Subject: Standing lift for our care homes

We run a group of care homes, own our lifting equipment and repair it in our own workshop. Many residents can carry part of their weight but can't get up alone. We need a battery-powered standing transfer lift, pushed by one carer, that raises a seated person, moves them and sets them down on another seat. We need 400 a year.

It must lift 100 kg, with a handhold that goes from 800 mm above the floor to 1,150 mm within 30 s. Users pull on the handhold with up to 500 N, and press 400 N with the chest and with each shin. They stand on the lift. The shin support must adjust 120 mm fore and aft and 30 mm in height. Our slings hang by webbing loops 3 mm thick, and one loop may take the whole weight. Carers push with up to 300 N.

Doorways are 750 mm clear. The lift may be 1,100 mm long and weigh 55 kg. Its base must reach 300 mm under beds, through a gap 450 mm wide and 80 mm high, and also fit round chairs 550 mm wide, without the carer bending down.

Expect 20 transfers a charge and six an hour. Our equipment runs on 24 V; 120 W is the limit. Coming down, the lift mustn't press on thighs with more than 150 N or trap fingers, and a user must be able to get down with the battery flat. It is wiped with disinfectant daily, must pass ISO 10535, and our fitters have hand tools only.

You are a welding and sheet-metal shop, so dedicated press or casting tools are out at this number.

The designer's answer:

**What the user does to the lift**

Distances run forward from the leg pivots, heights from the floor. The worst cases are:

- 981 N on the sling hooks with the lift arm level, 537 mm forward.
- The same weight on one hook, 138 mm off centre.
- 500 N on the raised handhold, about 1.3 m up.
- 1,000 N at the far edge of the footplate.

**Raising a trunk that turns about the knees**

A person who stands up moves forward as well as up, and the chest has to stay supported.

| Option | At the limits | Result |
|---|---|---|
| Telescopic column | Rises straight; the chest should come about 280 mm nearer the mast | Lost |
| Single boom, head fixed to it | The head turns about 85° with the boom | Lost |
| Arm and boom as a near parallelogram | The head follows the arc and tilts about 10° at most (estimated) | Chosen |

The arm is 471 mm between pins and turns from -17° to 69°. The handhold's top travels from 706 to 1,270 mm.

**One actuator, worst at the bottom**

The hooks rise about 585 mm, so the user's weight alone takes 574 J. Over a 145 mm stroke that averages 3,960 N. A 100 mm stroke would average 5,740 N and peak well above a 6,000 N unit.

At the bottom the actuator's lever is 90 mm: 981 × 450 / 90 = 4,900 N. Dead weight and the head's tilt bring it to an estimated 5,700 N, against 6,000 N rated. At the top the lever is only 68.9 mm. A 400 N lean on the chest pad then holds the boom up, and lowering takes 400 × 438 / 68.9 = 2,540 N of the 4,000 N pull. A 500 N pull on the handhold with the full sling load comes to about 5,500 N at most, with the arm at about 55°. The margins on the push are thin.

**All the weight on one loop**

The hook is 13 mm bar: 1,000 N × 50 mm / 216 mm³ = 230 MPa. Its tip leaves an 18 mm mouth over the elbow rest, enough for the webbing.

The open boom channel resists twist poorly, so I let the arm take all 138 N m. Its neck is 22 mm deep. In 15 mm plate that gives about 122 MPa of shear; 10 mm plate would reach 250 MPa, past the 205 MPa at which S355 yields in shear.

The mast is 60 mm square tube with a 2.3 mm wall. It is loaded most with the arm at about 20°: at the crank's holes the handhold and hooks tip it with 970 N m, the actuator's push in front of it takes back about 290, and the remaining 680 N m give about 110 MPa.

**Narrow under a bed, wide round a chair**

No fixed base is under 450 mm outside and over 550 mm inside, so the legs swing. Two leg actuators would need matching. One actuator instead turns a crank behind the mast, and two tie rods move both legs together by 20°. For 60 N of drag at each tip: 2 × 60 × 0.675 × 0.349 = 28 J, or 340 N on average over 83 mm, against 1,000 N.

On an uneven floor one front castor can take about 1,000 N. With the castor trailing outward, the 35 mm leg tube sees 1,000 × 569 / 2,900 = 196 MPa where its gusset ends.

**Holding two shins**

On one central rod, 400 N on one pad would twist the carrier by 400 × 114 = 46 N m. Two rods, 228 mm apart, resist that. Welded frames aren't exact, so the right rod runs in 20.25 mm bushes and the left floats in 21.5 mm. Spring pins lock six positions. If one 5 mm pin takes both shins, 800 / 19.6 = 41 MPa.

**Coming down on a lap**

A pressure mat in the bottom of the chest pad stops the descent. In the lowest 55 mm of stroke a switch in the actuator also opens at 200 N of pull: 200 × 108 / 458 = 47 N at the head, plus about 60 N of dead weight. Higher up this switch has to be bridged, or a leaning user couldn't be lowered.

A guarded button lowers the boom without the processor. With a flat battery, a 6 mm key winds the actuator down. A rolled hood that turns with the boom closes the pocket at the mast, and channels cover both joints.

**Power and leads**

Two 12 V, 2.9 Ah batteries in series feed a 5 A actuator: 120 W. With the legs' 2 A on top it would be 7 × 24 = 168 W, so the controller runs one drive at a time. Twenty transfers take 20 × 42 s × 5 A = 1.2 Ah. Six an hour is 7% running time, so the actuator has to be rated for 10%. The four outside leads have different plugs. The mat's lead is clipped along the arm, with a slack bow at each of the arm's pins.

**What each piece is made of**

At 400 a year the frame starts as tube, plate and bar; cuts, bends and welds give the shape. No metal piece needs a press or casting tool of its own. The foam needs three moulds; unless the buyer allows them, it must be cut from block.

| Pieces | Material | Process and what it asks |
|---|---|---|
| Mast, crossmember, leg tubes | S355 square tube | Sawn, drilled; vent holes for closed tubes |
| Lift arm | S355, 15 mm | Laser-cut, bosses and fin welded on, plated |
| Boom | S355, 2.5 mm | Laser-cut, bent to a channel; 6 mm lugs stiffen its necks |
| Footplate, ribs | S355, 3 and 4 mm | Laser-cut; plate bent |
| Pivot pins | 42CrMo4, 10 mm | Turned, with a head and a clip groove |
| Push handle | S235 tube | Mandrel-bent |
| Knee rods, crossbar | Stainless 304; the crossbar 17-4PH, bought aged | Sawn, turned; no coating to wear off |
| Control box | DC01, mostly 1.2 and 2 mm | Laser-cut, bent |
| Elbow, chest and knee pads | Plywood, aluminium or galvanised sheet; foam; coated cloth | Boards cut, foam moulded, covers cut and sewn or stretched |

Actuators, castors, ball joints, lined bushes, locks and switches are bought.

**Assembly and repair**

Bush seats are reamed after welding. The crank and leg actuator go in first, then the legs, lift actuator, arm, boom and head. The guards, elbow rest, chest pad, knee carrier with its pads, control box and push handle follow. Each hinge pin comes out after one clip; where a guard covers it, the guard is unscrewed first. The actuators are held by bolts or clipped pins, and the batteries come out through a screwed lid. Zipped covers come off the chest and knee pads.

Worn bushes are pressed in, so a hand puller and an M8 draw bolt come with the lifts. The tightest bush, 18 mm outside, should take about 4,000 N at most (estimated). At 10 N m the bolt draws 10 / (0.2 × 0.008) = 6,250 N.

**Check against the brief**

| Target | Verdict |
|---|---|
| 100 kg; 500 N on the handhold | To be tested: the actuator is near its rating |
| Weight on one loop | Strength to be tested: hook 230 MPa. Missed for a slack loop, which can slip off |
| User standing on the lift | Met: about 110 MPa in the footplate's ribs, where its side rims end, against a yield of 355 |
| Handhold 800 to 1,150 mm, 30 s | Met: 706 to 1,270 mm, 21 s |
| Chest 400 N | To be tested: 2,540 of 4,000 N |
| Shins 400 N | To be tested: 41 MPa in the lock pin. With one pin out, the crossbar's 12 mm ends see at least 400 × 99 / 170 = 230 MPa, and one end can see 400 × 213 / 170 = 500 MPa. 304 would yield at about 210; the bar's 17-4PH yields at 720 or more. The knee rod behind that end is 304 and can see 400 × 228 / 464 = 197 MPa, so it must be tested too |
| Shin support 120 and 30 mm | Met: 150 and 36 mm |
| Carer's 300 N | Met: about 60 MPa in the handle's stem, and at most about 150 MPa in its loop if one hand pushes at the end; S235 yields at 235 |
| 750 mm doorway | Met: 555 mm, or 675 mm with both brake pedals swung out |
| Length 1,100 mm | Met: about 990 mm with the knee rods pushed fully in |
| 55 kg | To be weighed: budget 43 kg, estimate 46 kg |
| Under beds | Met: 404 mm wide with castors turned out, under 70 mm high, for about 350 mm from the leg tips back to the knee pads as drawn. At their foremost step only about 290 mm is left, so there they must first be set back one step |
| Chairs 550 mm wide | Met: 633 mm at the footplate's edge; the hand switch moves the legs, so nobody bends down |
| 24 V, 120 W | Met while running, at 5 A, with one drive at a time; missed for a moment at a start, with up to 8 A, or 9 A on the lowering button. Question to the buyer: may a start draw up to 9 × 24 = 216 W? |
| 20 transfers | To be tested: 1.2 of 2.9 Ah. For six an hour, the actuator's specification must still name the 10% rating |
| 150 N on thighs | To be tested: about 110 N, in the lowest 55 mm of stroke only. With the chest pad's underside above about 720 mm, only the mat protects thighs, and the lowering button overrides it. Question to the buyer: how high are thighs on your highest beds? If higher, the switch must act over more of the stroke, and it must be tested that a leaning user can still be lowered there |
| Flat battery | Met: wound down with a 6 mm key |
| Hand tools | Met for pins, actuators, pads and batteries, and for worn bushes with the puller and draw bolt supplied |
| No finger traps | Missed at the lift actuator: coming down, its eye bolt's head stops 462.5 - 434 - 8 = 20.5 mm above the guide tube, and the arm's fin about 17 mm above it, so a guard must close both gaps. To be tested at the top: the upper limit switch stops the lift while the gap from mast guard to handle stem is still 29 + 51.8 × cos 91.7° = 27 mm. With a 160 mm stroke it would close to about 15 mm, and a finger needs 25 |
| Disinfectant; ISO 10535 | To be tested; sideways tipping estimated at 11° |

I left keepers off the hooks for quick hooking, with the narrow mouth to hold the loop. But a slack loop can slip off and drop the user, so each hook must get a spring keeper, at the cost of a moment per loop. It must unscrew, because the elbow rest slides in and out through the hooks, and whether it opens wide enough behind the 18 mm mouth must still be tried. Its spring and its fixing have to be worked out too: a 4 mm hole down through the bar would leave only about half of its 216 mm³.

**Loops that can slip**

The model that follows doesn't have the keepers yet. It can't be released before they are in and tested. The upper stop, the crossbar and the control that runs one drive at a time must be tested before that too. The guard at the actuator's eye isn't drawn yet either, and has to be in by then.

design.py (build123d, millimetres) builds the pieces and their assembly, and ends with product, the parts list, where each made piece names the folder of its shop programs. Its other words: bodies: what moves as one, the first standing still; joins: how the copies of a body hold; joints: a tree, each at 0 in the pose drawn; stops: copies that meet at the end of a range; loops: pins that close a linkage; cables: drawn only; order: each copy with the way it comes from, and how far; show: about six seconds of the product at work; carries: the load of its use; yearly: how many are made in a year; spec: the ratings, loads, sizes and flows of such a product; drives: what moves each axis; tools: tool points with their payload. Part 1 of 4:

FILE: design.py
"""Powered sit-to-stand transfer lift for 100 kg: x toward the leg tips, x = 0 at the leg pivots, z up from the floor."""

from functools import cache
from math import acos, atan2, copysign, cos, degrees, dist, hypot, radians, sin, tan, trunc

from build123d import *


SIDES = (-1, 1)  # the carer's right, then left
BASE = (Align.CENTER, Align.CENTER, Align.MIN)
TOP = (Align.CENTER, Align.CENTER, Align.MAX)
VENT = 4  # lets the air out of a tube that is welded shut
END_PLAY = 0.6  # along a pin or in a slot, between cut, bent or welded faces
CLINCH = {3: (4.2, 6.3, 1.5), 4: (5.4, 7.9, 2), 5: (6.4, 8.7, 2)}  # clinch nuts: hole, body, height
WELD_NUT = {6: (11, 5, 8, 0.75), 8: (14, 6.5, 10.5, 0.9)}  # DIN 929: across flats, height, hole for the collar, collar's height
E_CLIP = {8: (6, 12, 0.7), 10: (8, 16, 1), 16: (12, 23, 1.3)}  # DIN 6799, by the pin's diameter: groove, outside, thickness
PIN_ENDS = {10: (15, 1.8), 16: (22, 3)}  # headed pins: the head's diameter, and the end past the clip
RIVET_NUT = (7, 7.8, 10)  # M5 with a flush head: hole, head, length as set

# ---- Crossmember, mast and footplate
TUBE, TUBE_WALL, TUBE_R = 60, 2.3, 5
CROSS_Z, CROSS_HALF, CROSS_WALL = 60, 157, 3.2
PIVOT_Y = 200
FORK_T, FORK_R, FORK_Z0, FORK_Z1 = 8, 8, 16, 138
MAST_X, MAST_Z0, MAST_Z1 = -60, 42, 700
MAST_MITRE, MAST_FLOOR = 20, (62, 58, 2)
MAST_REAR, MAST_FRONT = MAST_X - TUBE / 2, MAST_X + TUBE / 2
HANDLE_BOLT_Z = (639, 684)
CHASSIS_SCREWS = [(y, z) for z in (310, 616) for y in (-16, 16)]
FOOT_T, FOOT_TOP, FOOT_END = 3, 62, 458
FOOT_HALF, FOOT_END_HALF, FOOT_RIM, FOOT_RIM_END = 149, 120, 105, 316
FOOT_LIP = 16
RIB_T, RIB_Y = 4, (-116, -40, 40, 116)
MAT_T, MAT_MARGIN = 3, 3

# ---- Legs
LEG_OPEN, LEG_SHUT, LEG_LENGTH = 16.4, -3.6, 675
LEG, LEG_WALL, LEG_R, LEG_TOP = 35, 2.3, 4, 63
LEG_END, LEG_MITRE = 634, 40
TIP_T, TIP_W, TIP_TAIL = 8, 36, 43
PIN_D, PIN_PLAY = 16, 0.04
BIG_BUSH = (PIN_D, 18, 17, 24)  # ISO 3547: bore, outside, length, flange
BUSH_FLANGE = 1
HUB_D, HUB_Z0, HUB_Z1 = 40, FORK_Z0 + FORK_T + BUSH_FLANGE + END_PLAY, FORK_Z1 - FORK_T - BUSH_FLANGE
HEEL_T, HEEL_W, HEEL_LENGTH, HEEL_ANGLE = 10, 44, 153, 10.6  # the arm that carries the large caster
GUSSET_T, GUSSET_END, GUSSET_TOP = 6, 120, 98
# Casters: wheel, rim, trail, half width between the wheels, tread, height, neck, thread, stem
BIG = dict(d=100, rim=86, trail=32, half=24, tread=14, height=118, neck=46, thread=10, stem=HEEL_T)
SMALL = dict(d=50, rim=45, trail=14, half=12, tread=8, height=LEG_TOP - TIP_T, neck=22, thread=8, stem=TIP_T)
SWIVEL = {-1: 0, 1: -6}

# ---- Leg spreader
CRANK_Z, CRANK_THROW, CRANK_T = 124, 48, 8
CRANK_OPEN, CRANK_SHUT = 25, -33
CRANK_X, CRANK_WEB, CRANK_BAND, CRANK_EYE = -104, 52, (-6, 20), (-86, 7)
SLEEVE_D, SLEEVE_X0, SLEEVE_X1 = 24, CRANK_X + CRANK_T + BUSH_FLANGE, -29
BALL_D, BALL_STAND, BALL_SHANK, BALL_GRIP, BALL_THREAD = 16, 16, 36, 12, 12  # M8 ball joint
LUG_T, LUG_FACE, LUG_IN = 8, 115, 42
TIE_D, TIE_THREAD = 10, 22
SPREAD_X, SPREAD_EYE = -57, (-70, 420)
SPREAD_TUBE, SPREAD_ROD, CLEVIS_W = 212, 18, 20

# ---- Boom linkage, points as (x, z)
# Arm and boom make a near parallelogram, whose short link at the head stays 41 degrees or more off the line of the boom.
BOOM_PIN, BOOM_ANGLE, BOOM_END = (-15, 655), 45.5, (479, -14)
ARM_PIN, ARM_ANGLE, ARM_LENGTH = (10, 639), 44, 471
ARM_T, ARM_R, EYE_R = 15, 14, 13  # the arm takes the twist of the rated load on one hook
FIN_T, FIN_ROOT, FIN_TOE, ARM_EYE = 10, (56, 215), 2, (96, -49)
BOOM_W, BOOM_T, BOOM_TOP, BOOM_LOW = 35, 2.5, 18, -28
WEB_FROM, WEB_TO = 52, 452
BOOM_LUG_T, BOOM_LUG_END, BOOM_LUG_LOW, BOOM_ARCH = 6, 110, -12, (28, -9)
ARM_BOSS_D, BOOM_BOSS_D, BOSS_L = 18, 16, 36
ARM_HOLLOW, BOOM_HOLLOW = 10, 10.5  # each link is hollowed at that radius where the other's boss comes near
PIVOT_D = 10
SMALL_BUSH = (PIVOT_D, 12, 9, 18)  # ISO 3547
CHEEK_T, CHEEK_Y = 5, 19.2
HOOD_R, HOOD_T, HOOD_W, HOOD_ARC = 45, 2, 28, (20, 132)  # about the boom's pin
HOOD_NOTCH = (32, 8, 4.5)  # in the mast's front wall: width, depth, corner
GUARD_T, GUARD_HALF, GUARD_PLAY = 1.5, 30, 0.2  # the play, at the boom's flanges, is that of two coats of powder
MAST_FLARE, HEAD_FLARE = (113, 160), (420, 375)  # along the boom: where a guard's walls turn in, and where they meet the flanges
GUARD_PINS, GUARD_PIN, GUARD_PIN_HEAD, GUARD_PIN_RIBS = (62, 442), (4, 6), 5.4, 4.08
GUARD_SCREWS, KNOB_AT, KNOB_THREAD = (108, 410), 326, 6  # fully lowered, the head plate stays 25 or more from knob, screw and boom
LIFT_FOOT, LIFT_LUG_T, LIFT_LUG_Y = (-2, 110), 5, 22.5
LIFT_TUBE, LIFT_ROD, LIFT_CLEVIS = 434, 24, 25
LIFT_SHUT, LIFT_STROKE = 462.5, 145  # from eye to eye at the lower limit switch, and on to the upper: grip top 706 to 1270 above the floor, and 27 left for fingers between mast guard and handle stem
LIFT_PUSH_ONLY = 55  # the lowest part of the stroke, where the chest pad can reach a thigh; above it a third limit switch bridges the push-only switch
SHOULDER_D, SHOULDER_TAIL = 10, 13  # ISO 7379, with an M8 tail
EYE_BUSH = (SHOULDER_D, 12, FIN_T)  # ISO 3547
LEAD_RISE, ARM_CLIPS = 3, [(115, -7), (250, 8), (400, 8)]  # the sensor lead in its clips, along the lift arm
LIFT_MOTOR = (-19, 45)

# ---- Head
HEAD_T, DECK_Z, CHEST_X = 4, 1058, 376
GRIP_D, GRIP_WALL, GRIP_X, GRIP_TOP, GRIP_HALF = 22, 1.6, 219, 1141, 214
GRIP_LOW = DECK_Z - GRIP_D / 2
RAIL, RAIL_WALL, RAIL_Y, RAIL_X0 = 22, 2, 68, 202
SHIELD_HALF, CHEST_PLATE_HALF, CHEST_PLATE_Z0 = 51, 90, 957
STUB_X, STUB_END = 338, 153
HOOK_D, HOOK_Y, HOOK_X, HOOK_R = 13, 138, 405, 23
HOOK_BEND, HOOK_TIP, HOOK_CHAMFER = 155, 26, 2.5
CHEST_SCREWS = [(y, z) for z in (991, 1022) for y in (-40, 40)]
ELBOW_SCREWS = [(x, y) for x in (250, 335) for y in (-42, 42)]
CLOTH, BOARD_T = 1, 9
ELBOW_X0, ELBOW_X1, ELBOW_HALF, ELBOW_H, ELBOW_EDGE = 204, 358, 169, 28, 11
CHEST_HALF, CHEST_Z0, CHEST_Z1, CHEST_EDGE = 120, 936, 1112, 15
BACK_SEAM, FRONT_SEAM, FRONT_SEAM_LEAN = 393, 450, 12
CHEST_BOARD_T, CHEST_BOARD_W, CHEST_BOARD_TOP = 3, 200, 1093
SHELF_Z, SHELF_END, SHELF_LIP = 951, 428, 40  # 40 or more of foam lie between the lip and the user
SENSOR, SENSOR_END = (30, 200, 9), 426
ZIP_W, ZIP_T, ZIP_X, ZIP_TOP, SLIDER = 6, 1.5, 412, 1020, (12, 8, 3)

# ---- Knee support
KNEE_Y, KNEE_Z, KNEE_X = 114, 470, 232
BEAM, BEAM_WALL, BEAM_X, BLOCK_W = 40, 2.3, -58, 36
GUIDE_D, GUIDE_WALL, GUIDE_X0, GUIDE_X1 = 28, 2.5, -114, 127  # the ends are those of its bushes
SEAT_D, SEAT_L, SEAT_PRESS, GUIDE_FLANGE = 25, 20, 0.08, 2
GUIDE_BORE = {-1: 20.25, 1: 21.5}  # the right rod guides the carrier, and the left floats
ROD_D, ROD_WALL, ROD_X0 = 20, 2, -186
REACH_STEP, REACH_STEPS = 30, range(-3, 3)
LOCK_PIN, LOCK_LIFT, LOCK_THREAD, INDEX_HOLE, STOP_HOLE = 5, 6, 5.5, 6, 4.2
ROD_HEAD, ROD_X1 = 24, GUIDE_X1 - REACH_STEP * REACH_STEPS[0]
STOP_X = GUIDE_X0 - REACH_STEP * REACH_STEPS[-1] - 3.5
BAR_D, BAR_END_D = 16, 12
BRACKET_T, BRACKET_X, KNOB_Y, KNOB_PITCH, EAR_HALF = 3, 247, 24, 76, 29
KNEE_PLATE, HEIGHT_STEP, HEIGHT_STEPS, PAD_DROP = (64, 150, 5), 12, range(-2, 2), 4
PAD_X, PAD_Z = BRACKET_X + BRACKET_T + KNEE_PLATE[2], KNEE_Z - PAD_DROP
PAD_SCREWS = [(-22, -67), (22, -67), (0, -10), (0, 44)]
PAD_TOP, PAD_BOTTOM, PAD_SLOPE, PAD_T, PAD_EDGE, PAD_SEAM = 95, -112, 10, 32, 14, 17
PAD_CORNER, PAD_R, WING_ANGLE, WING = 58, 30, 72, 86  # the pads stand 67 apart, and the head guard comes down between them
BAND_ENDS = 12  # where the ends of the cover meet, behind the knee plate
SHELL_T, SHELL_H = 1.5, 150
BELT_W, BELT_T, BELT_Z, PATCH, HOOK_TAPE = 50, 1.5, -8, (47, 140), (22, 100)
RING_WIRE, RING_AT, TAB_L = 3, (46, 60), 23
STITCH_W, STITCH_SUNK, STITCH_MARGIN = 1.2, 0.25, 4

# ---- Push handle and hand switch
STEM_D, STEM_WALL, STEM_R, STEM_Z, STEM_END = 32, 2.3, 60, 830, -186
LOOP_X, LOOP_TILT, LOOP_H, LOOP_HALF = -172, 12.5, 172, 211
HANDLE_LUG, HANDLE_LUG_Y = (6, 7), 122  # keep the hand switch from sliding off
CAP, CAP_T, CAP_LAND, CAP_RAMP = 62, 5, 1, 20  # its front edge is a ramp from the pivot hood
PLUG, PLUG_LEG, PLUG_WALL, PLUG_L = 50, 42, 3, 72  # loose in the mast, whatever the tube's tolerance and seam
PLUG_Y = (PLUG - TUBE) / 2 + TUBE_WALL  # the plug lies against the wall that its bolts draw it to
HANDSET, HANDSET_TOP, HANDSET_Y, HANDSET_TILT = (26, 45, 166), 19, -110, 11
KEYS = [(5, -32), (5, -58), (9, -84), (-9, -84)]  # up, down, open, close

# ---- Control box
BOX_T, BOX_HALF, BOX_Z0, BOX_Z1 = 1.2, 50, 258, 685
BOX_CORNER, BOX_NOSE, PANEL_X, PANEL_SLOPE = -189, -212, -152, 43
DOOR_X, DOOR_Z, LID, LID_T = -134, 473, (70, 270), 2
DOOR_HALF, DOOR_Z0, DOOR_Z1, TONGUE = 31, 352, 604, (12, 9)  # 20 over the upper battery, for its push-on terminals
LID_SCREW_Z = (DOOR_Z - 128, DOOR_Z + 128)
SHELL_SCREW_X, SHELL_SCREW_Z = -98, (268, 673)
CHASSIS_T, CHASSIS_HALF, CHASSIS_FLANGE = 2, 48.5, 13
CHASSIS_X = MAST_REAR - CHASSIS_T
FLOOR_Z = 288  # set back, so that the shell shields the motors' plugs
SIGNAL_THREAD, SIGNAL_SOCKETS = 8, {"hand switch": (-38, 624), "sensor": (38, 600)}  # M8 connectors in the chassis, beside the mast
MOTOR_THREAD, MOTOR_SOCKETS = 12, {"lift": (-118, 28), "legs": (-118, -28)}  # M12 connectors in the floor
SIGNAL_PLUG_END, MOTOR_PLUG_END, MOTOR_STEM = 32, 42, 16
CORD_D, MOTOR_LEAD_D = 3.5, 5
BATTERY, BATTERY_Z, BATTERY_Y = (56, 79, 99), (353, 485), 3  # 12 V 2.9 Ah; one comes out under the knee rod and one over it
BACKING_X, BACKING_T, BACKING = -162, 1.5, (84, 270)
TAB_X, TAB_Y, TRAY_LIP = 15, -30, 18
CUSHION, CUSHION_Z = (40, 40, 15), 28
PULL_W, PULL_GLUED, PULL_STAND, PULL_HANG = 20, 50, 9, 45
FUSE_CASE, FUSE_CASE_X, FUSE_CASE_Y = (12, 30, 12), -17, -6
GROMMET_HOLE, TRAY_GROMMET, BACKING_GROMMET = 8, (-99, -32), (-22, 127)  # for the battery leads
PCB_T, PCB, PCB_Z, PCB_STAND = 1.6, (76, 190), 468, 8
PCB_HOLES = [(x, y) for x in (-33, 33) for y in (-90, 0, 90)]
PLUGS = {"hand switch": (19, 70), "lamps": (-1, 70), "sensor": (-17, 70),  # low, upright headers
         "main switch": (-18, 80), "battery": (18, 87), "lowering": (-17, -82), "lift": (-2, -82), "charger": (12, -86), "legs": (22.5, -88)}  # right-angle headers at the board's ends
PEG_D, PLUG_PEGS = 3, {"lowering": [(-6.3, -6.4), (6.3, -6.4)], "lift": [(0, -6.4)], "legs": [(0, -2.2)]}  # of the Molex headers
PLUG_RISE, PLUG_OUT = 4, 16  # a right-angle plug's lead: over the board, and straight on past its edge
BUZZER, SOUND_X, SOUND_HOLE = (-27, 52), -170, 3
FLOOR_VENTS = [(-180, y) for y in (-12, 0, 12)]  # let the batteries breathe
LAMP_PCB, LAMP_PLUG, LAMP_AT, LAMP_HOLES, LAMPS = (72, 22), (0, -6.5), 16, (-31, 31), (-18, -6, 6, 18)
ROCKER_AT, ROCKER_HOLE = 44, (19.2, 12.9)
BUTTON_X, BUTTON_HOLE, BUTTON_GUARD, BUTTON_SUNK = -122, 16, 12, 1  # the cap lies below its guard's rim
STOP_BUTTON, JACK_AT, FUSE_AT, FUSE_THREAD = (-135, 630), (-135, 315), (-165, 620), 12


# ---- Sketches that many pieces share
def polar(length, angle, start=(0, 0)):
    return start[0] + length * cos(radians(angle)), start[1] + length * sin(radians(angle))


def turned(point, angle, start=(0, 0)):
    return polar(point[1], angle + 90, polar(point[0], angle, start))


def line(corners, closed=False):
    """Lines through corners (x, y) or (x, y, radius), rounded where a radius is given."""
    points, spans, edges = [Vector(*c[:2]) for c in corners], [], []
    for k, (corner, p) in enumerate(zip(corners, points)):
        if r := sum(corner[2:]):
            a, b = (points[k - 1] - p).normalized(), (points[(k + 1) % len(points)] - p).normalized()
            half = radians(a.get_angle(b)) / 2
            spans.append((p + a * r / tan(half), p + (a + b).normalized() * (r / sin(half) - r), p + b * r / tan(half)))
        else:
            spans.append((p,))
    for span, ahead in zip(spans, spans[1:] + [spans[0] if closed else spans[-1][-1:]]):
        if len(span) == 3:
            edges.append(Edge.make_three_point_arc(*span))
        if (ahead[0] - span[-1]).length > 1e-6:
            edges.append(Edge.make_line(span[-1], ahead[0]))
    return Wire(edges)


def facing_up(wire):
    face = Face(wire)
    return face if face.normal_at().Z > 0 else -face


def outline(corners):
    return facing_up(line(corners, closed=True))


def shifted(corners, by, closed=False):
    """The same corners moved to the left of their line."""
    points, moved, last = [Vector(*c[:2]) for c in corners], [], len(corners) - 1
    for k, (corner, p) in enumerate(zip(corners, points)):
        a, b = (p - points[k - 1]).normalized(), (points[(k + 1) % len(points)] - p).normalized()
        if not closed:
            a, b = (b, b) if k == 0 else (a, a) if k == last else (a, b)
        q = p + Vector(-a.Y - b.Y, a.X + b.X) * by / (1 + a.dot(b))
        r = sum(corner[2:])
        moved.append((q.X, q.Y, r and r - by * (1 if a.cross(b).Z > 0 else -1)))
    return moved


def strip(corners, thickness):
    """The section of a bent sheet that lies to the left of the corners' line."""
    return outline([*corners, *shifted(corners, thickness)[::-1]])


def wrap(circles):
    """A plate's outline drawn counter-clockwise round circles (x, y, r): r = 0 is a corner, r < 0 a hollow."""
    tangents, edges = [], []
    for a, b in zip(circles, [*circles[1:], circles[0]]):
        way = degrees(atan2(b[1] - a[1], b[0] - a[0]) - acos((a[2] - b[2]) / hypot(b[0] - a[0], b[1] - a[1])))
        tangents.append((polar(a[2], way, a), polar(b[2], way, b), way))
    for c, before, (start, end, way) in zip(circles, [tangents[-1], *tangents], tangents):
        if c[2]:
            sweep_angle = (way - before[2]) % 360 - 360 * (c[2] < 0)
            edges.append(Edge.make_three_point_arc(before[1], polar(c[2], before[2] + sweep_angle / 2, c), start))
        edges.append(Edge.make_line(start, end))
    return facing_up(Wire(edges))


def both_sides(half):
    """Corners on the -y side, followed by their mirror images."""
    return [*half, *[(c[0], -c[1], *c[2:]) for c in half[::-1]]]


def square(size, r):
    return outline([(x * size / 2, y * size / 2, r) for x, y in ((-1, -1), (1, -1), (1, 1), (-1, 1))])


def box_section(size, wall, r):
    return Face(square(size, r).outer_wire(), [square(size - 2 * wall, max(r - wall, 0)).outer_wire()])


def ring(d, bore=0):
    return Face(Wire.make_circle(d / 2), [Wire.make_circle(bore / 2)] if bore else [])


def profile(points):
    """Half of a turned piece, as (diameter, z)."""
    return Plane.XZ * outline([(p[0] / 2, *p[1:]) for p in points])


def sloping(z, angle):
    """A plane through (0, 0, z) that falls toward +x."""
    return Plane(Pos(0, 0, z) * Rot(0, angle, 0))


def start_of(path):
    return Plane(path @ 0, z_dir=path % 0)


HEAD_PIN = turned(BOOM_END, BOOM_ANGLE, BOOM_PIN)
WRIST_PIN = polar(ARM_LENGTH, ARM_ANGLE, ARM_PIN)
LIFT_EYE = turned(ARM_EYE, ARM_ANGLE, ARM_PIN)
LIFT_LENGTH = hypot(LIFT_EYE[0] - LIFT_FOOT[0], LIFT_EYE[1] - LIFT_FOOT[1])
LIFT_RANGE = [round(LIFT_SHUT + out - LIFT_LENGTH, 1) for out in (0, LIFT_STROKE)]
LIFT_LEAN = degrees(atan2(LIFT_EYE[0] - LIFT_FOOT[0], LIFT_EYE[1] - LIFT_FOOT[1]))
SPREAD_END = turned(CRANK_EYE, CRANK_OPEN, (0, CRANK_Z))
SPREAD_LENGTH = hypot(SPREAD_END[0] - SPREAD_EYE[0], SPREAD_END[1] - SPREAD_EYE[1])
SPREAD_LEAN = degrees(atan2(SPREAD_END[0] - SPREAD_EYE[0], SPREAD_EYE[1] - SPREAD_END[1]))


def angle_between(a, b, opposite):
    return degrees(acos((a * a + b * b - opposite * opposite) / (2 * a * b)))


def arm_angle(stroke):
    """Between the line from the arm's pin to the actuator's foot, and that to its eye."""
    return angle_between(dist(ARM_PIN, LIFT_FOOT), hypot(*ARM_EYE), LIFT_LENGTH + stroke)


def boom_angle(arm_turn):
    """Of the line through the boom's pins."""
    x, z = polar(ARM_LENGTH, ARM_ANGLE + arm_turn, (ARM_PIN[0] - BOOM_PIN[0], ARM_PIN[1] - BOOM_PIN[1]))
    return degrees(atan2(z, x)) + angle_between(hypot(*BOOM_END), hypot(x, z), dist(HEAD_PIN, WRIST_PIN))


def outward(angle):
    """Rounded to a tenth away from zero, so that a range holds the whole travel."""
    return round(angle + copysign(0.05, angle), 1)


ARM_RANGE = [outward(arm_angle(stroke) - arm_angle(0)) for stroke in LIFT_RANGE]
BOOM_RANGE = [outward(boom_angle(turn) - boom_angle(0)) for turn in ARM_RANGE]


def leg_ball(side):
    x, y = turned((LUG_FACE + BALL_STAND, LUG_IN), 180 + LEG_OPEN - HEEL_ANGLE, (0, PIVOT_Y))
    return Vector(x, side * y, CRANK_Z)


def crank_ball(side):
    return Vector(CRANK_X - BALL_STAND, *turned((0, side * CRANK_THROW), CRANK_OPEN, (0, CRANK_Z)))


TIE_SPAN = (leg_ball(1) - crank_ball(1)).length
TIE_L = round(TIE_SPAN - 2 * (BALL_SHANK - BALL_GRIP))


# ---- Frame
def make_crossmember():
    with BuildPart() as tube:
        extrude(Plane.XZ * box_section(TUBE, CROSS_WALL, TUBE_R), CROSS_HALF, both=True)
        with Locations((0, 0, -TUBE / 2)):
            Hole(VENT / 2, 2 * CROSS_WALL)
    return tube.part


def make_leg_fork():
    back, r = CROSS_HALF - PIVOT_Y, FORK_R + FORK_T
    with BuildPart() as fork:
        extrude(Plane.YZ * strip([(TUBE / 2, FORK_Z1), (back, FORK_Z1, r), (back, FORK_Z0, r), (TUBE / 2, FORK_Z0)], FORK_T), TUBE / 2, both=True)
        extrude(wrap([(-TUBE / 2, back - 1, 0), (TUBE / 2, back - 1, 0), (0, 0, TUBE / 2)]), FORK_Z1 + 1, mode=Mode.INTERSECT)
        Hole(PIN_D / 2)
    return fork.part


MAST_FOOT = sloping(MAST_Z0, MAST_MITRE)


def make_mast():
    with BuildPart() as mast:
        extrude(box_section(TUBE, TUBE_WALL, TUBE_R), MAST_Z1)
        split(bisect_by=MAST_FOOT)
        rear, front = Plane.YZ.offset(-TUBE / 2), Plane.YZ.offset(TUBE / 2)
        for wall, d, places in [(rear, SLEEVE_D + 0.2, [(0, CRANK_Z)]), (front, SLEEVE_D + 0.2, [(0, CRANK_Z)]),
                                (Plane.XZ.offset(TUBE / 2), 9, [(0, z) for z in HANDLE_BOLT_Z])]:
            with Locations(wall), Locations(*places):
                Hole(d / 2, 2 * TUBE_WALL)
        with Locations(*[Plane((-TUBE / 2, *p), z_dir=(-1, 0, 0)) for p in CHASSIS_SCREWS]):
            CounterSinkHole(RIVET_NUT[0] / 2, RIVET_NUT[1] / 2, 2 * TUBE_WALL, 90)
        with BuildSketch(front), Locations((0, MAST_Z1)):
            RectangleRounded(HOOD_NOTCH[0], 2 * HOOD_NOTCH[1], HOOD_NOTCH[2])
        extrude(amount=-2 * TUBE_WALL, mode=Mode.SUBTRACT)
    return mast.part


def make_mast_floor():
    with BuildPart() as floor:
        with BuildSketch():
            RectangleRounded(*MAST_FLOOR[:2], TUBE_R)
        extrude(amount=-MAST_FLOOR[2])
        Hole(VENT / 2)
    return floor.part


def pivot_cheek(rim, pins):
    with BuildPart() as cheek:
        extrude(wrap(rim), CHEEK_T)
        with Locations(*pins):
            Hole(PIVOT_D / 2)
    return cheek.part


def make_mast_cheek():
    """Its rim is flush with the pivot hood, and shuts the side of the joint at every height of the lift."""
    rim = [(MAST_FRONT, MAST_Z1 - 2, 0), (MAST_FRONT, ARM_PIN[1] - 22, 0), (*ARM_PIN, 18), (*BOOM_PIN, HOOD_R)]
    return pivot_cheek(rim, [BOOM_PIN, ARM_PIN])


def make_lift_lug():
    """Carries the actuator's foot, and braces the mast against the crossmember."""
    foot = CROSS_Z + TUBE / 2
    with BuildPart() as lug:
        extrude(wrap([(MAST_FRONT, foot + 44, 0), (MAST_FRONT, foot + 5, 0), (MAST_FRONT + 5, foot, 0), (24, foot, 0), (*LIFT_FOOT, 17)]), LIFT_LUG_T)
        with Locations(LIFT_FOOT):
            Hole(SHOULDER_D / 2)
    return lug.part


def make_spreader_lug():
    y, z = SPREAD_EYE
    with BuildPart() as lug:
        extrude(wrap([(-TUBE / 2, z - 14, 0), (-TUBE / 2, z + 24, 0), (y, z, 11)]), CRANK_T)
        with Locations(SPREAD_EYE):
            Hole(4.1)
    return lug.part


def bush_housing(d, bore, length):
    with BuildPart() as housing:
        extrude(ring(d, bore), length)
        chamfer(housing.edges().filter_by(GeomType.CIRCLE), 0.4)
    return housing.part


def make_crank_sleeve():
    return bush_housing(SLEEVE_D, BIG_BUSH[1], SLEEVE_X1 - SLEEVE_X0)


FOOT_FLAT = FOOT_HALF - 2 * FOOT_T
FOOT_PLAN = both_sides([(TUBE / 2 + 2 * FOOT_T, -FOOT_FLAT), (FOOT_RIM_END, -FOOT_FLAT), (FOOT_END - 2 * FOOT_T, -FOOT_END_HALF)])
MAT_PLAN = [(x, y, 3) for x, y, _ in shifted(FOOT_PLAN, MAT_MARGIN, closed=True)]


def make_footplate():
    """A tray on ribs. Its toe rim and the ends of both side rims are welded to the crossmember."""
    under, r, root = FOOT_TOP - FOOT_T, 2 * FOOT_T, TUBE / 2
    with BuildPart() as rim:
        extrude(Plane.YZ.offset(root + 10) * strip([(FOOT_FLAT, under), (FOOT_HALF, under, r), (FOOT_HALF, FOOT_RIM + 5)], FOOT_T), FOOT_RIM_END - root - 10)
        with Locations((root, FOOT_HALF, under + r + 2)):
            Box(10, FOOT_T, FOOT_RIM - under, align=(Align.MIN, Align.MAX, Align.MIN))
        side_view = [(root, 0), (FOOT_RIM_END, 0), (FOOT_RIM_END, FOOT_TOP + 7), (255, FOOT_RIM - 3, 120), (root, FOOT_RIM + 3, 6)]
        extrude(Plane.XZ * outline(side_view), -FOOT_HALF - 1, mode=Mode.INTERSECT)
    with BuildPart() as plate:
        extrude(Plane.XY.offset(under) * outline(FOOT_PLAN), FOOT_T)
        extrude(Plane.XZ * strip([(root, FOOT_RIM), (root, under, r), (root + r, under)], FOOT_T), FOOT_FLAT - 4, both=True)
        extrude(Plane.XZ * strip([(FOOT_END, FOOT_TOP - FOOT_LIP), (FOOT_END, FOOT_TOP, r), (FOOT_END - r, FOOT_TOP)], FOOT_T), FOOT_END_HALF, both=True)
        add(rim.part)
        mirror(rim.part, Plane.XZ)
    return plate.part


def make_foot_rib():
    under, root = FOOT_TOP - FOOT_T, TUBE / 2
    with BuildPart() as rib:
        extrude(outline([(root, under), (root, under - 24), (160, under - 24, 100), (FOOT_END - 20, under - 7, 3), (FOOT_END - 20, under)]), RIB_T)
    return rib.part


def make_foot_mat():
    with BuildPart() as mat:
        extrude(outline(MAT_PLAN), MAT_T)
    return mat.part


# ---- Legs
def make_leg_hub():
    return bush_housing(HUB_D, BIG_BUSH[1], HUB_Z1 - HUB_Z0)


def make_leg_tube():
    slant = LEG * tan(radians(LEG_MITRE))
    with BuildPart() as tube:
        extrude(Plane.YZ * box_section(LEG, LEG_WALL, LEG_R), LEG_END)
        extrude(Plane.XZ * outline([(LEG_END, LEG / 2), (LEG_END - slant, -LEG / 2), (LEG_END, -LEG / 2)]), LEG, both=True, mode=Mode.SUBTRACT)
        Hole(HUB_D / 2)  # coped to the hub
        with Locations((LEG_END / 2, 0, -LEG / 2)):
            Hole(VENT / 2, 2 * LEG_WALL)
    return tube.part


def make_tip_plate():
    knee = (LEG_END - LEG_LENGTH, TIP_T)
    with BuildPart() as plate:
        extrude(Plane.XZ * strip([(0, TIP_T), (*knee, FORK_R + TIP_T), polar(TIP_TAIL, 270 - LEG_MITRE, knee)], TIP_T), TIP_W / 2, both=True)
        Cylinder(TIP_W / 2, TIP_T, align=BASE)
        Hole(SMALL["thread"] / 2)
    return plate.part


def make_caster_arm():
    with BuildPart() as arm:
        extrude(wrap([(0, 0, HUB_D / 2 + 6), (HEEL_LENGTH, 0, HEEL_W / 2)]), HEEL_T)
        Hole(HUB_D / 2 + 0.15)
        with Locations((HEEL_LENGTH, 0)):
            Hole(BIG["thread"] / 2)
    return arm.part


def make_leg_gusset():
    with BuildPart() as gusset:
        extrude(outline([(HUB_D / 2, LEG_TOP), (GUSSET_END, LEG_TOP), (GUSSET_END, LEG_TOP + 7, 4), (HUB_D / 2, GUSSET_TOP)]), GUSSET_T)
    return gusset.part


def make_tie_lug():
    edge, under = HEEL_W / 2 + 1.3, BIG["height"]
    with BuildPart() as lug:
        extrude(wrap([(6, under, 0), (6, CRANK_Z - 14, 0), (edge, CRANK_Z - 18, 0), (LUG_IN, CRANK_Z, 12), (edge, under + HEEL_T, 0), (edge, under, 0)]), LUG_T)
        with Locations((LUG_IN, CRANK_Z)):
            Hole(4)
    return lug.part


def headed_pin(size, grip):
    """A pin with `grip` between its head and its E-clip."""
    (groove, _, clip), (head, tail) = E_CLIP[size], PIN_ENDS[size]
    d, groove_end, end, lead = size - PIN_PLAY, grip + clip + 0.05, grip + clip + tail, size / 20
    return [(0, -2), (head - 1, -2), (head, -1.5), (head, 0), (d, 0), (d, grip), (groove, grip), (groove, groove_end), (d, groove_end), (d, end - lead), (d - 2 * lead, end), (0, end)]


LEG_PIN_GRIP = FORK_Z1 - FORK_Z0 + END_PLAY


def turned_piece(points):
    with BuildPart() as piece:
        revolve(profile(points), Axis.Z)
    return piece.part


def make_leg_pin():
    return turned_piece(headed_pin(PIN_D, LEG_PIN_GRIP))


# ---- Leg spreader
def make_crank():
    """Turns about x. Its arm is cranked forward, beside the mast, to lie under the leg actuator."""
    low, high = CRANK_BAND
    flange, bend = SPREAD_X - CRANK_X - CRANK_T / 2, -CRANK_WEB + CRANK_T
    with BuildPart() as crank:
        extrude(Plane.YZ * wrap([(0, -CRANK_THROW, 13), (0, 0, 18), (0, CRANK_THROW, 13), (bend + 6, high + 22, -22), (bend, high, 0), (bend, low, 0), (bend + 6, low - 22, -22)]), CRANK_T)
        offset_arm = [(0, bend), (0, -CRANK_WEB - CRANK_T, 2 * CRANK_T), (flange, -CRANK_WEB - CRANK_T, CRANK_T), (flange, CRANK_EYE[0])]
        extrude(Plane.XY.offset(low) * strip(offset_arm, CRANK_T), high - low)
        with Locations(Plane.YZ.offset(flange)), Locations(CRANK_EYE):
            Cylinder((high - low) / 2, CRANK_T, align=BASE)
            Hole(4.1, 2 * CRANK_T)
        with Locations(Plane.YZ):
            Hole(PIN_D / 2 + 0.1, 2 * CRANK_T)
            with Locations((0, CRANK_THROW), (0, -CRANK_THROW)):
                Hole(4, 2 * CRANK_T)
    return crank.part


CRANK_CLIP = SLEEVE_X1 + BUSH_FLANGE + END_PLAY - CRANK_X


def make_crank_shaft():
    return turned_piece(headed_pin(PIN_D, CRANK_CLIP))


TIE_END = [(0, 0), (6.4, 0), (8, 0.8), (8, TIE_THREAD), (TIE_D, TIE_THREAD + 1)]
TIE_ROD = [*TIE_END, *[(d, TIE_L - z) for d, z in TIE_END[::-1]]]


def make_tie_rod():
    return turned_piece(TIE_ROD)


# ---- Boom linkage
def make_lift_arm():
    with BuildPart() as arm:
        extrude(wrap([(0, 0, ARM_R), (ARM_LENGTH, 0, ARM_R), (ARM_LENGTH - 21, 18, -ARM_HOLLOW), (410, -22, 40), (70, -35, 60)]), ARM_T)
        with Locations((0, 0), (ARM_LENGTH, 0)):
            Hole(ARM_BOSS_D / 2 + 0.1)
    return arm.part


def make_arm_fin():
    """Welded under the arm; its eye lies in the actuator's clevis."""
    (rear, front), toe = FIN_ROOT, -ARM_R - FIN_TOE
    with BuildPart() as fin:
        extrude(wrap([(rear, -ARM_R, 0), (rear, toe, 0), (rear + 4, toe - 17, -16), (*ARM_EYE, 14), (front, toe, 0), (front, -ARM_R, 0)]), FIN_T)
        with Locations(ARM_EYE):
            Hole(EYE_BUSH[1] / 2)
    return fin.part


def channel(half, top, low, t, x0, x1):
    """An upturned U along x, bent at a radius of its thickness."""
    return Plane.YZ.offset(x0) * strip([(half, low), (half, top, 2 * t), (-half, top, 2 * t), (-half, low)], t), x1 - x0


BOOM_TANGENT, BOOM_INSIDE = BOOM_TOP - 2 * BOOM_T, BOOM_W / 2 - BOOM_T
BOOM_NECK = [(WEB_FROM - 2, BOOM_TANGENT, 0), (30, -45, 60), (0, 0, EYE_R), (*BOOM_ARCH, -BOOM_HOLLOW)]


def make_boom():
    """Its flanges run on past the web to the pin at the mast, and arch over the arm's boss."""
    side_view = [(WEB_FROM, BOOM_LOW, 0), (425, BOOM_LOW, 0), (BOOM_END[0] - 22, BOOM_END[1] - 16, -BOOM_HOLLOW), (*BOOM_END, 14),
                 (WEB_TO + 8, BOOM_TANGENT, 0), (WEB_TO, BOOM_TANGENT, 0), (WEB_TO, BOOM_TOP + 1, 0), (WEB_FROM, BOOM_TOP + 1, 0)]
    with BuildPart() as boom:
        extrude(*channel(BOOM_W / 2, BOOM_TOP, BOOM_LOW - 1, BOOM_T, 0, BOOM_END[0] + 20))
        extrude(Plane.XZ * wrap(side_view), BOOM_W, both=True, mode=Mode.INTERSECT)
        for y in (BOOM_INSIDE, -BOOM_W / 2):
            extrude(Plane.XZ.offset(y) * wrap([*BOOM_NECK, (WEB_FROM, BOOM_LOW, 0), (WEB_FROM, BOOM_TANGENT, 0)]), BOOM_T)
        with Locations(Plane.XZ), Locations((0, 0), BOOM_END):
            Hole(BOOM_BOSS_D / 2 + 0.1)
        for d, places in [(CLINCH[4][0], GUARD_SCREWS), (GUARD_PIN[0] + 0.1, GUARD_PINS), (WELD_NUT[KNOB_THREAD][2], [KNOB_AT])]:
            with Locations(*[(x, 0, BOOM_TOP) for x in places]):
                Hole(d / 2, 2 * BOOM_T)
    return boom.part


def make_boom_lug():
    """A pair is welded inside the boom's flanges, to stiffen their necks. The pivot hood stands on their upper edges."""
    seat = [(*polar(r, HOOD_ARC[0]), 0) for r in (HOOD_R, HOOD_R - HOOD_T - 1)]
    tail = [(WEB_FROM, BOOM_LUG_LOW, 0), (BOOM_LUG_END, BOOM_LUG_LOW, 0), (BOOM_LUG_END, BOOM_TANGENT, 0)]
    with BuildPart() as lug:
        extrude(wrap([BOOM_NECK[0], *seat, *BOOM_NECK[1:], *tail]), BOOM_LUG_T)
        Hole(BOOM_BOSS_D / 2 + 0.1)
    return lug.part


def make_pivot_hood():
    """Turns with the boom and runs into the mast under the handle's cap, so that no finger gets between boom and mast."""
    start, end = HOOD_ARC
    with BuildPart() as hood:
        with BuildSketch(sloping(0, -start)), Locations((HOOD_R - HOOD_T / 2, 0)):
            Rectangle(HOOD_T, HOOD_W)
        revolve(axis=-Axis.Y, revolution_arc=end - start)
    return hood.part


def make_arm_boss():
    return bush_housing(ARM_BOSS_D, SMALL_BUSH[1], BOSS_L)


def make_boom_boss():
    return bush_housing(BOOM_BOSS_D, SMALL_BUSH[1], BOSS_L)


CHEEK_OUT = CHEEK_Y + CHEEK_T
PIVOT_GRIP = 2 * CHEEK_OUT + 0.4


def make_pivot_pin():
    return turned_piece(headed_pin(PIVOT_D, PIVOT_GRIP))


GUARD_TOP, GUARD_LOW = BOOM_TOP + GUARD_T, BOOM_LOW - 5
GUARD_TANGENT = GUARD_TOP - 2 * GUARD_T


def finger_guard(nose, web, flare, screw, pin):
    """A channel over a joint's cheeks. Its walls run in to the boom's flanges; with a pin beside the screw, they keep it from turning."""
    (turn, end), tip = flare, BOOM_W / 2 + GUARD_PLAY + GUARD_T
    ahead = 1 if end > turn else -1
    fold, flat = turn - ahead * 2 * GUARD_T, GUARD_HALF - 2 * GUARD_T
    side_view = [(fold, GUARD_LOW), (fold, GUARD_TOP + 1), (web, GUARD_TOP + 1), (web, GUARD_TANGENT), *nose]
    shoulder = turn + (end - turn) * (GUARD_HALF - flat) / (GUARD_HALF - tip)
    with BuildPart() as guard:
        extrude(*channel(GUARD_HALF, GUARD_TOP, GUARD_LOW - 1, GUARD_T, -20, BOOM_END[0] + 40))
        extrude(Plane.XZ * outline(side_view), TUBE, both=True, mode=Mode.INTERSECT)
        extrude(Plane.XY.offset(BOOM_TOP) * outline(both_sides([(fold, -flat), (shoulder, -flat), (end, -tip, 2)])), GUARD_T)
        for side in SIDES:
            wall = [(fold, side * GUARD_HALF), (turn, side * GUARD_HALF, 2 * GUARD_T), (end, side * tip)][::-side * ahead]
            extrude(Plane.XY.offset(GUARD_LOW) * strip(wall, GUARD_T), GUARD_TANGENT - GUARD_LOW)
        with Locations((screw, 0, GUARD_TOP)):
            Hole(2.15, 2 * GUARD_T)
        with Locations((pin, 0, GUARD_TOP)):
            CounterSinkHole(GUARD_PIN[0] / 2, GUARD_PIN_HEAD / 2, 2 * GUARD_T, 90)
    return guard.part


def make_mast_guard():
    root, web = 9, HOOD_R + 3
    nose = [(web - 3, GUARD_TANGENT - 3), (root, GUARD_TANGENT - 4, 8), (root, GUARD_LOW, 5)]
    return finger_guard(nose, web, MAST_FLARE, GUARD_SCREWS[0], GUARD_PINS[0])


def make_head_guard():
    tip = BOOM_END[0] + 32
    return finger_guard([(tip, GUARD_TANGENT, 24), (tip, GUARD_LOW, 24)], WEB_TO, HEAD_FLARE, GUARD_SCREWS[1], GUARD_PINS[1])


KNOB_ROOT, KNOB_TIP = KNOB_THREAD - 1.3, -BOOM_T - WELD_NUT[KNOB_THREAD][1]
STRAP_KNOB = [(0, KNOB_TIP), (KNOB_ROOT, KNOB_TIP), (KNOB_THREAD, KNOB_TIP + 0.65), (KNOB_THREAD, -BOOM_T), (KNOB_ROOT, -BOOM_T), (KNOB_ROOT, 0),
              (20, 0), (20, 4), (9, 4), (9, 20), (22, 20), (22, 23, 2), (14, 26, 4), (0, 26)]


def make_strap_knob():
    return turned_piece(STRAP_KNOB)


# ---- Head
def make_head_cheek():
    back, deck = CHEST_X - HEAD_T, DECK_Z - HEAD_T
    rim = [(308, deck, 0), (*HEAD_PIN, 17), (*WRIST_PIN, 15), (back, CHEST_PLATE_Z0 + 1, 0), (back, deck - 4, 0), (back - 4, deck, 0)]
    return pivot_cheek(rim, [HEAD_PIN, WRIST_PIN])


def make_head_plate():
    """The deck under the elbow rest, bent up in front as a shield and down behind as the chest pad's plate."""
    front, deck, inside, r = GRIP_X - HEAD_T / 2, DECK_Z - HEAD_T, RAIL_Y - RAIL / 2, 2 * HEAD_T
    with BuildPart() as plate:
        extrude(Plane.XZ * strip([(front, GRIP_TOP - GRIP_D / 2), (front, deck, r), (front + r + 4, deck)], HEAD_T), SHIELD_HALF, both=True)
        extrude(Plane.XZ * strip([(front + r + 4, deck), (CHEST_X - HEAD_T, deck, HEAD_T), (CHEST_X - HEAD_T, deck - 7)], HEAD_T), inside, both=True)
        half = [(CHEST_PLATE_HALF, deck - 7, 3), (CHEST_PLATE_HALF, CHEST_PLATE_Z0 + 38, 8), (30, CHEST_PLATE_Z0, 8)]
        extrude(Plane.YZ.offset(CHEST_X - HEAD_T) * outline([*half, *[(-y, z, r) for y, z, r in half[::-1]]]), HEAD_T)
        with Locations(Plane.YZ.offset(CHEST_X)), Locations(*CHEST_SCREWS):
            Hole(2.75, 2 * HEAD_T)
        with Locations(*[(*p, DECK_Z) for p in ELBOW_SCREWS]):
            Hole(2.75, 2 * HEAD_T)
    return plate.part


RAIL_L, RAIL_R = CHEST_X - HEAD_T - RAIL_X0, 2
RAIL_OUT = RAIL_Y + RAIL / 2


def make_head_rail():
    with BuildPart() as rail:
        extrude(box_section(RAIL, RAIL_WALL, RAIL_R), RAIL_L)
    return rail.part


def bent_tube(corners, d, wall=0):
    path = line(corners)
    with BuildPart() as tube:
        sweep(start_of(path) * ring(d, wall and d - 2 * wall), path)
    return tube.part


def loop(gap, half, height):
    r = height / 2
    return [(gap, 0), (half, 0, r), (half, height, r), (-half, height, r), (-half, 0, r), (-gap, 0)]


GRIP_PATH = loop(RAIL_OUT, GRIP_HALF, GRIP_TOP - GRIP_LOW)


def make_grip():
    return bent_tube(GRIP_PATH, GRIP_D, GRIP_WALL)


def make_hook_stub():
    with BuildPart() as stub:
        extrude(ring(GRIP_D, GRIP_D - 2 * TUBE_WALL), STUB_END - RAIL_OUT)
        with Locations(Plane.YZ), Locations((0, HOOK_Y - RAIL_OUT)):
            Hole(HOOK_D / 2 + 0.1)
    return stub.part


HOOK_LEG = HOOK_R * tan(radians(HOOK_BEND / 4))
HOOK_HEEL = (HOOK_X - HOOK_R + HOOK_LEG, 0)
HOOK_BACK = polar(2 * HOOK_LEG, HOOK_BEND / 2, HOOK_HEEL)
HOOK_PATH = [(STUB_X - 16, 0), (*HOOK_HEEL, HOOK_R), (*HOOK_BACK, HOOK_R), polar(HOOK_LEG + HOOK_TIP, HOOK_BEND, HOOK_BACK)]


def make_sling_hook():
    """Its tip rises clear of the elbow rest, which narrows the mouth. A slack loop can still slip off: the spring keeper is missing yet."""
    with BuildPart() as hook:
        add(bent_tube(HOOK_PATH, HOOK_D))
        chamfer([e for end in hook.faces().filter_by(GeomType.PLANE) for e in end.edges()], HOOK_CHAMFER)
    return hook.part


# ---- Upholstery: each pad is a board or shell, moulded foam and a coated cloth cover
NOTCH_X, NOTCH_HALF = GRIP_X + 1.5 * HEAD_T, SHIELD_HALF + 2
ELBOW_PLAN = both_sides([(NOTCH_X, -NOTCH_HALF, 3), (ELBOW_X0, -NOTCH_HALF, 14), (ELBOW_X0, -ELBOW_HALF, 20), (ELBOW_X1, -ELBOW_HALF, 16)])
NUT_BARREL, NUT_FLANGE = 6.5, 15  # M5 tee nut


@cache
def elbow_body(inset, z0=0):
    with BuildPart() as pad:
        extrude(Plane.XY.offset(z0) * outline(shifted(ELBOW_PLAN, inset, closed=True)), ELBOW_H - inset - z0)
        fillet(pad.edges().group_by(Axis.Z)[-1], ELBOW_EDGE - inset)
    return pad.part


def make_elbow_board():
    with BuildPart() as board:
        extrude(outline(shifted(ELBOW_PLAN, CLOTH, closed=True)), BOARD_T)
        with Locations(*ELBOW_SCREWS):
            Hole(NUT_BARREL / 2)
    return board.part


def make_elbow_foam():
    with BuildPart() as foam:
        add(elbow_body(CLOTH, BOARD_T))
        with Locations(*[(*p, BOARD_T) for p in ELBOW_SCREWS]):
            Cylinder(NUT_FLANGE / 2 + 1, 2, align=BASE, mode=Mode.SUBTRACT)
    return foam.part


def make_elbow_cover():
    with BuildPart() as cover:
        add(elbow_body(0))
        add(elbow_body(CLOTH, -1), mode=Mode.SUBTRACT)
    return cover.part


CHEST_SIDE = [(CHEST_X, CHEST_Z0, 16), (480, CHEST_Z0, 24), (464, 1020, 200), (434, CHEST_Z1, 24), (CHEST_X, CHEST_Z1, 16)]
# The seam round the chest pad's face: x across the pad, z toward the user
CHEST_FRONT = Plane((FRONT_SEAM, 0, CHEST_Z0), x_dir=(0, 1, 0), z_dir=(cos(radians(FRONT_SEAM_LEAN)), 0, sin(radians(FRONT_SEAM_LEAN))))
SENSOR_Z, LEAD_Y, LEAD_HOLE = SHELF_Z - SENSOR[2] / 2, ARM_T / 2 + LEAD_RISE, 12  # the hole lets the sensor's plug through


@cache
def chest_body(inset):
    with BuildPart() as pad:
        extrude(Plane.XZ * outline(shifted(CHEST_SIDE, inset, closed=True)), CHEST_HALF - inset, both=True)
        fillet([e for end in pad.faces().filter_by(Axis.Y) for e in end.edges()], CHEST_EDGE - inset)
    return pad.part


def make_chest_board():
    """Its shelf backs the contact sensor, and ends in a broad lip deep in the foam."""
    back, r = CHEST_X + CLOTH, 2.5 * CHEST_BOARD_T
    with BuildPart() as board:
        section = strip([(back, CHEST_BOARD_TOP), (back, SHELF_Z, r), (SHELF_END, SHELF_Z, r), (SHELF_END, SHELF_Z + SHELF_LIP)], CHEST_BOARD_T)
        extrude(Plane.XZ * section, CHEST_BOARD_W / 2, both=True)
        fillet(board.edges().filter_by(Axis.X).filter_by_position(Axis.Z, SHELF_Z + SHELF_LIP - 1, CHEST_Z1), 5)
        with Locations(Plane.YZ.offset(back)), Locations(*CHEST_SCREWS):
            Hole(CLINCH[5][0] / 2, 2 * CHEST_BOARD_T)
    return board.part


def make_chest_foam():
    floor, inside, roof = SHELF_Z - SENSOR[2], CHEST_X + CLOTH + CHEST_BOARD_T, SHELF_Z + SHELF_LIP
    pocket = [(CHEST_X, floor), (SHELF_END, floor), (SHELF_END, roof), (inside, roof), (inside, CHEST_BOARD_TOP), (CHEST_X, CHEST_BOARD_TOP)]
    with BuildPart() as foam:
        add(chest_body(CLOTH))
        extrude(Plane.XZ * outline(pocket), CHEST_BOARD_W / 2, both=True, mode=Mode.SUBTRACT)
        with Locations(Plane.YZ.offset(inside)), Locations(*CHEST_SCREWS):
            Cylinder(CLINCH[5][1] / 2 + 1, 6, align=BASE, mode=Mode.SUBTRACT)
    return foam.part


@cache
def chest_cloth():
    with BuildPart() as cloth:
        add(chest_body(0))
        add(chest_body(CLOTH), mode=Mode.SUBTRACT)
    return cloth.part


def make_chest_cover():
    """The face panel, on the plane of its seam."""
    with BuildPart() as cover:
        add(CHEST_FRONT.to_local_coords(chest_cloth()))
        split(bisect_by=Plane.XY)
    return cover.part

def make_chest_back():
    with BuildPart() as cover:
        add(chest_cloth())
        split(bisect_by=Plane.YZ.offset(BACK_SEAM), keep=Keep.BOTTOM)
        with Locations(Plane.YZ.offset(CHEST_X)):
            with Locations(*CHEST_SCREWS):
                Hole(2.75, 3 * CLOTH)
            with Locations((LEAD_Y, SENSOR_Z)):
                Hole(LEAD_HOLE / 2, LEAD_HOLE)
    return cover.part


def chest_boxing(keep, rear, front):
    """A flat strip round the pad's edge, above or below the side seams, between two planes."""
    with BuildPart() as boxing:
        add(chest_cloth())
        split(bisect_by=Plane.XY.offset(ZIP_TOP), keep=keep)
        split(bisect_by=Plane.YZ.offset(rear))
        split(bisect_by=front, keep=Keep.BOTTOM)
    return boxing.part


def make_chest_gusset():
    return chest_boxing(Keep.TOP, BACK_SEAM, CHEST_FRONT)


def make_rear_zip_strip():
    return chest_boxing(Keep.BOTTOM, BACK_SEAM, Plane.YZ.offset(ZIP_X - ZIP_W / 2))


def make_front_zip_strip():
    return chest_boxing(Keep.BOTTOM, ZIP_X + ZIP_W / 2, CHEST_FRONT)


def on_wing(along, out=0, side=-1):
    """A point of the knee pad's plan, measured along a wing's outer face from the corner, and out from it."""
    x, y = turned((along, out), 90 - WING_ANGLE, (0, PAD_CORNER))
    return x, side * y


WING_ROOT = PAD_T * tan(radians(WING_ANGLE / 2))
PAD_HALF_PLAN = [(*on_wing(0), PAD_R), (*on_wing(WING), PAD_T / 2), (*on_wing(WING, -PAD_T), PAD_T / 2), (*on_wing(WING_ROOT, -PAD_T), 30)]
PAD_PLAN = both_sides(PAD_HALF_PLAN)
PAD_SEAM_Z, PAD_TOP_SEAM = PAD_BOTTOM + PAD_SEAM, sloping(PAD_TOP, PAD_SLOPE).offset(-PAD_SEAM)
ZIP_END = WING - PAD_T / 2 - 2
ZIP_RUN = both_sides([on_wing(ZIP_END), (*on_wing(0), PAD_R)])[::-1]


@cache
def knee_body(inset):
    with BuildPart() as pad:
        extrude(Plane.XY.offset(PAD_BOTTOM + PAD_EDGE) * outline(shifted(PAD_PLAN, PAD_EDGE, closed=True)), PAD_TOP - PAD_BOTTOM)
        split(bisect_by=sloping(PAD_TOP, PAD_SLOPE).offset(-PAD_EDGE), keep=Keep.BOTTOM)
        offset(amount=PAD_EDGE - inset)
    return pad.part


SHELL_LINE = shifted(both_sides([(*on_wing(WING - PAD_T / 2 - 5),), (*on_wing(0), PAD_R)])[::-1], CLOTH)


def make_knee_shell():
    with BuildPart() as shell:
        extrude(strip(SHELL_LINE, SHELL_T), SHELL_H / 2, both=True)
        with Locations(Plane.YZ), Locations(*PAD_SCREWS):
            Hole(CLINCH[4][0] / 2)
    return shell.part


def nut_pockets():
    """Room in the knee foam for the shell's clinch nuts."""
    with BuildPart() as pockets:
        with Locations(Plane.YZ), Locations(*PAD_SCREWS):
            Cylinder(CLINCH[4][1] / 2 + 1, CLOTH + SHELL_T + 4, align=BASE)
    return pockets.part


def make_knee_foam():
    with BuildPart() as foam:
        add(knee_body(CLOTH))
        extrude(strip(shifted(SHELL_LINE, -CLOTH), SHELL_T + CLOTH), SHELL_H / 2, both=True, mode=Mode.SUBTRACT)
        add(nut_pockets(), mode=Mode.SUBTRACT)
    return foam.part


@cache
def knee_cloth():
    with BuildPart() as cloth:
        add(knee_body(0))
        add(knee_body(CLOTH), mode=Mode.SUBTRACT)
    return cloth.part


def make_knee_cover():
    """A flat band round the pad. The zip takes the place of its lower edge, over the back and both wings."""
    with BuildPart() as cover:
        extrude(Plane.XY.offset(PAD_SEAM_Z) * outline(PAD_PLAN), PAD_TOP - PAD_SEAM_Z)
        extrude(outline(shifted(PAD_PLAN, CLOTH, closed=True)), PAD_TOP - PAD_BOTTOM, both=True, mode=Mode.SUBTRACT)
        split(bisect_by=PAD_TOP_SEAM, keep=Keep.BOTTOM)
        extrude(Plane.XY.offset(PAD_SEAM_Z) * strip(shifted(ZIP_RUN, -CLOTH), 3 * CLOTH), ZIP_W, both=True, mode=Mode.SUBTRACT)
        with Locations((0, BAND_ENDS)):
            Box(4 * CLOTH, 0.5, 2 * (PAD_TOP - PAD_BOTTOM), mode=Mode.SUBTRACT)
        with Locations(Plane.YZ), Locations(*PAD_SCREWS):
            Hole(2.25, 3 * CLOTH)
    return cover.part


def make_knee_top():
    """The end panel, on the plane of its seam."""
    with BuildPart() as top:
        add(PAD_TOP_SEAM.to_local_coords(knee_cloth()))
        split(bisect_by=Plane.XY)
    return top.part


def make_knee_flap():
    """Sewn to the cover along the front only; unzipped, it swings down and the pad comes out."""
    with BuildPart() as flap:
        add(knee_cloth())
        split(bisect_by=Plane.XY.offset(PAD_SEAM_Z), keep=Keep.BOTTOM)
    return flap.part


def make_loop_patch(side):
    x, top = PATCH[0] / 2, -side * PATCH[1] / 2
    with BuildPart() as patch:
        extrude(outline([(-x, -top, 3), (x, -top, 3), (x, top, 22), (-x, top, 3)]), BELT_T)
    return patch.part


def make_hook_tape():
    with BuildPart() as tape:
        Box(HOOK_TAPE[1] - HOOK_TAPE[0], BELT_W, BELT_T, align=BASE)
    return tape.part


FOLD = RING_WIRE + 2 * BELT_T
BELT_LINE = [on_wing(HOOK_TAPE[0], 3 * BELT_T), (*on_wing(128, 3 * BELT_T), 22), (150, 0, 120), (*on_wing(RING_AT[1] + 48, 2 * BELT_T, 1), 24), on_wing(RING_AT[1] + RING_WIRE, 2 * BELT_T, 1)]


def make_knee_belt():
    """A box stitch with a cross holds the hook tape, and sinks into the webbing."""
    long, wide = HOOK_TAPE[1] - HOOK_TAPE[0] - 2 * STITCH_MARGIN, BELT_W - 2 * STITCH_MARGIN
    with BuildPart() as belt:
        extrude(strip(BELT_LINE, BELT_T), BELT_W / 2, both=True)
        with BuildSketch(Plane(wing_place(sum(HOOK_TAPE) / 2, -1)).offset(3 * BELT_T)):
            Rectangle(long + STITCH_W, wide + STITCH_W)
            Rectangle(long - STITCH_W, wide - STITCH_W, mode=Mode.SUBTRACT)
            for side in SIDES:
                Rectangle(hypot(long, wide), STITCH_W, rotation=side * degrees(atan2(wide, long)))
        extrude(amount=-STITCH_SUNK, mode=Mode.SUBTRACT)
    return belt.part


def make_ring_tab():
    """Folded round the ring and bar-tacked through both legs: one to the cover, and one to the belt's end."""
    eye = [(FOLD / 2, 0, FOLD / 2), (FOLD / 2, FOLD, FOLD / 2), (-3, FOLD, 4)]
    with BuildPart() as tab:
        extrude(strip([(-TAB_L, 0), *eye, (-9, FOLD - BELT_T, 3), (-TAB_L, FOLD - BELT_T)], BELT_T), BELT_W / 2, both=True)
    return tab.part


# ---- Knee carrier
BEAM_L = KNEE_Y - BLOCK_W / 2 - TUBE / 2


def make_knee_beam():
    with BuildPart() as beam:
        extrude(Plane.XZ * box_section(BEAM, BEAM_WALL, LEG_R), BEAM_L / 2, both=True)
        with Locations((0, 0, -BEAM / 2)):
            Hole(VENT / 2, 2 * BEAM_WALL)
    return beam.part


def make_knee_block():
    with BuildPart() as block:
        extrude(Plane.XZ * square(BEAM, LEG_R), BLOCK_W / 2, both=True)
        with Locations(Plane.YZ):
            Hole(GUIDE_D / 2 + 0.1)
        Cylinder(5, BEAM / 2, align=BASE, mode=Mode.SUBTRACT)  # M10 x 1 for the lock
    return block.part


GUIDE_ENDS = (GUIDE_X0 + GUIDE_FLANGE, GUIDE_X1 - GUIDE_FLANGE)


def make_knee_guide():
    with BuildPart() as guide:
        extrude(Plane.YZ.offset(GUIDE_ENDS[0]) * ring(GUIDE_D, GUIDE_D - 2 * GUIDE_WALL), GUIDE_ENDS[1] - GUIDE_ENDS[0])
        with Locations(*[Plane((x, 0, 0), z_dir=(end, 0, 0)) for x, end in zip(GUIDE_ENDS, SIDES)]):
            CounterSinkHole(SEAT_D / 2, SEAT_D / 2 + 0.4, SEAT_L + 1, 90)
            with Locations((0, 0, -SEAT_L - 1)):
                Cone(0, SEAT_D / 2, 0.3 * SEAT_D, align=TOP, mode=Mode.SUBTRACT)  # the drill's point
        with Locations((BEAM_X, 0)):
            Cylinder(INDEX_HOLE / 2, GUIDE_D, align=BASE, mode=Mode.SUBTRACT)
    return guide.part


def guide_bush(side):
    bore, d = GUIDE_BORE[side], SEAT_D + SEAT_PRESS
    return [(bore, 0.5 - GUIDE_FLANGE), (bore + 1, -GUIDE_FLANGE), (GUIDE_D, -GUIDE_FLANGE), (GUIDE_D, 0), (d, 0), (d, SEAT_L - 0.5), (d - 1, SEAT_L), (bore + 1, SEAT_L), (bore, SEAT_L - 0.5)]


def make_guide_bush(side):
    return turned_piece(guide_bush(side))


INDEX_X = [BEAM_X - k * REACH_STEP for k in REACH_STEPS]


def make_knee_rod():
    with BuildPart() as rod:
        extrude(Plane.YZ.offset(ROD_X0) * ring(ROD_D, ROD_D - 2 * ROD_WALL), ROD_X1 - ROD_X0)
        with Locations(*[(x, 0) for x in INDEX_X]):
            Cylinder(INDEX_HOLE / 2, ROD_D, align=BASE, mode=Mode.SUBTRACT)
        with Locations((STOP_X, 0)):
            Hole(STOP_HOLE / 2)
    return rod.part
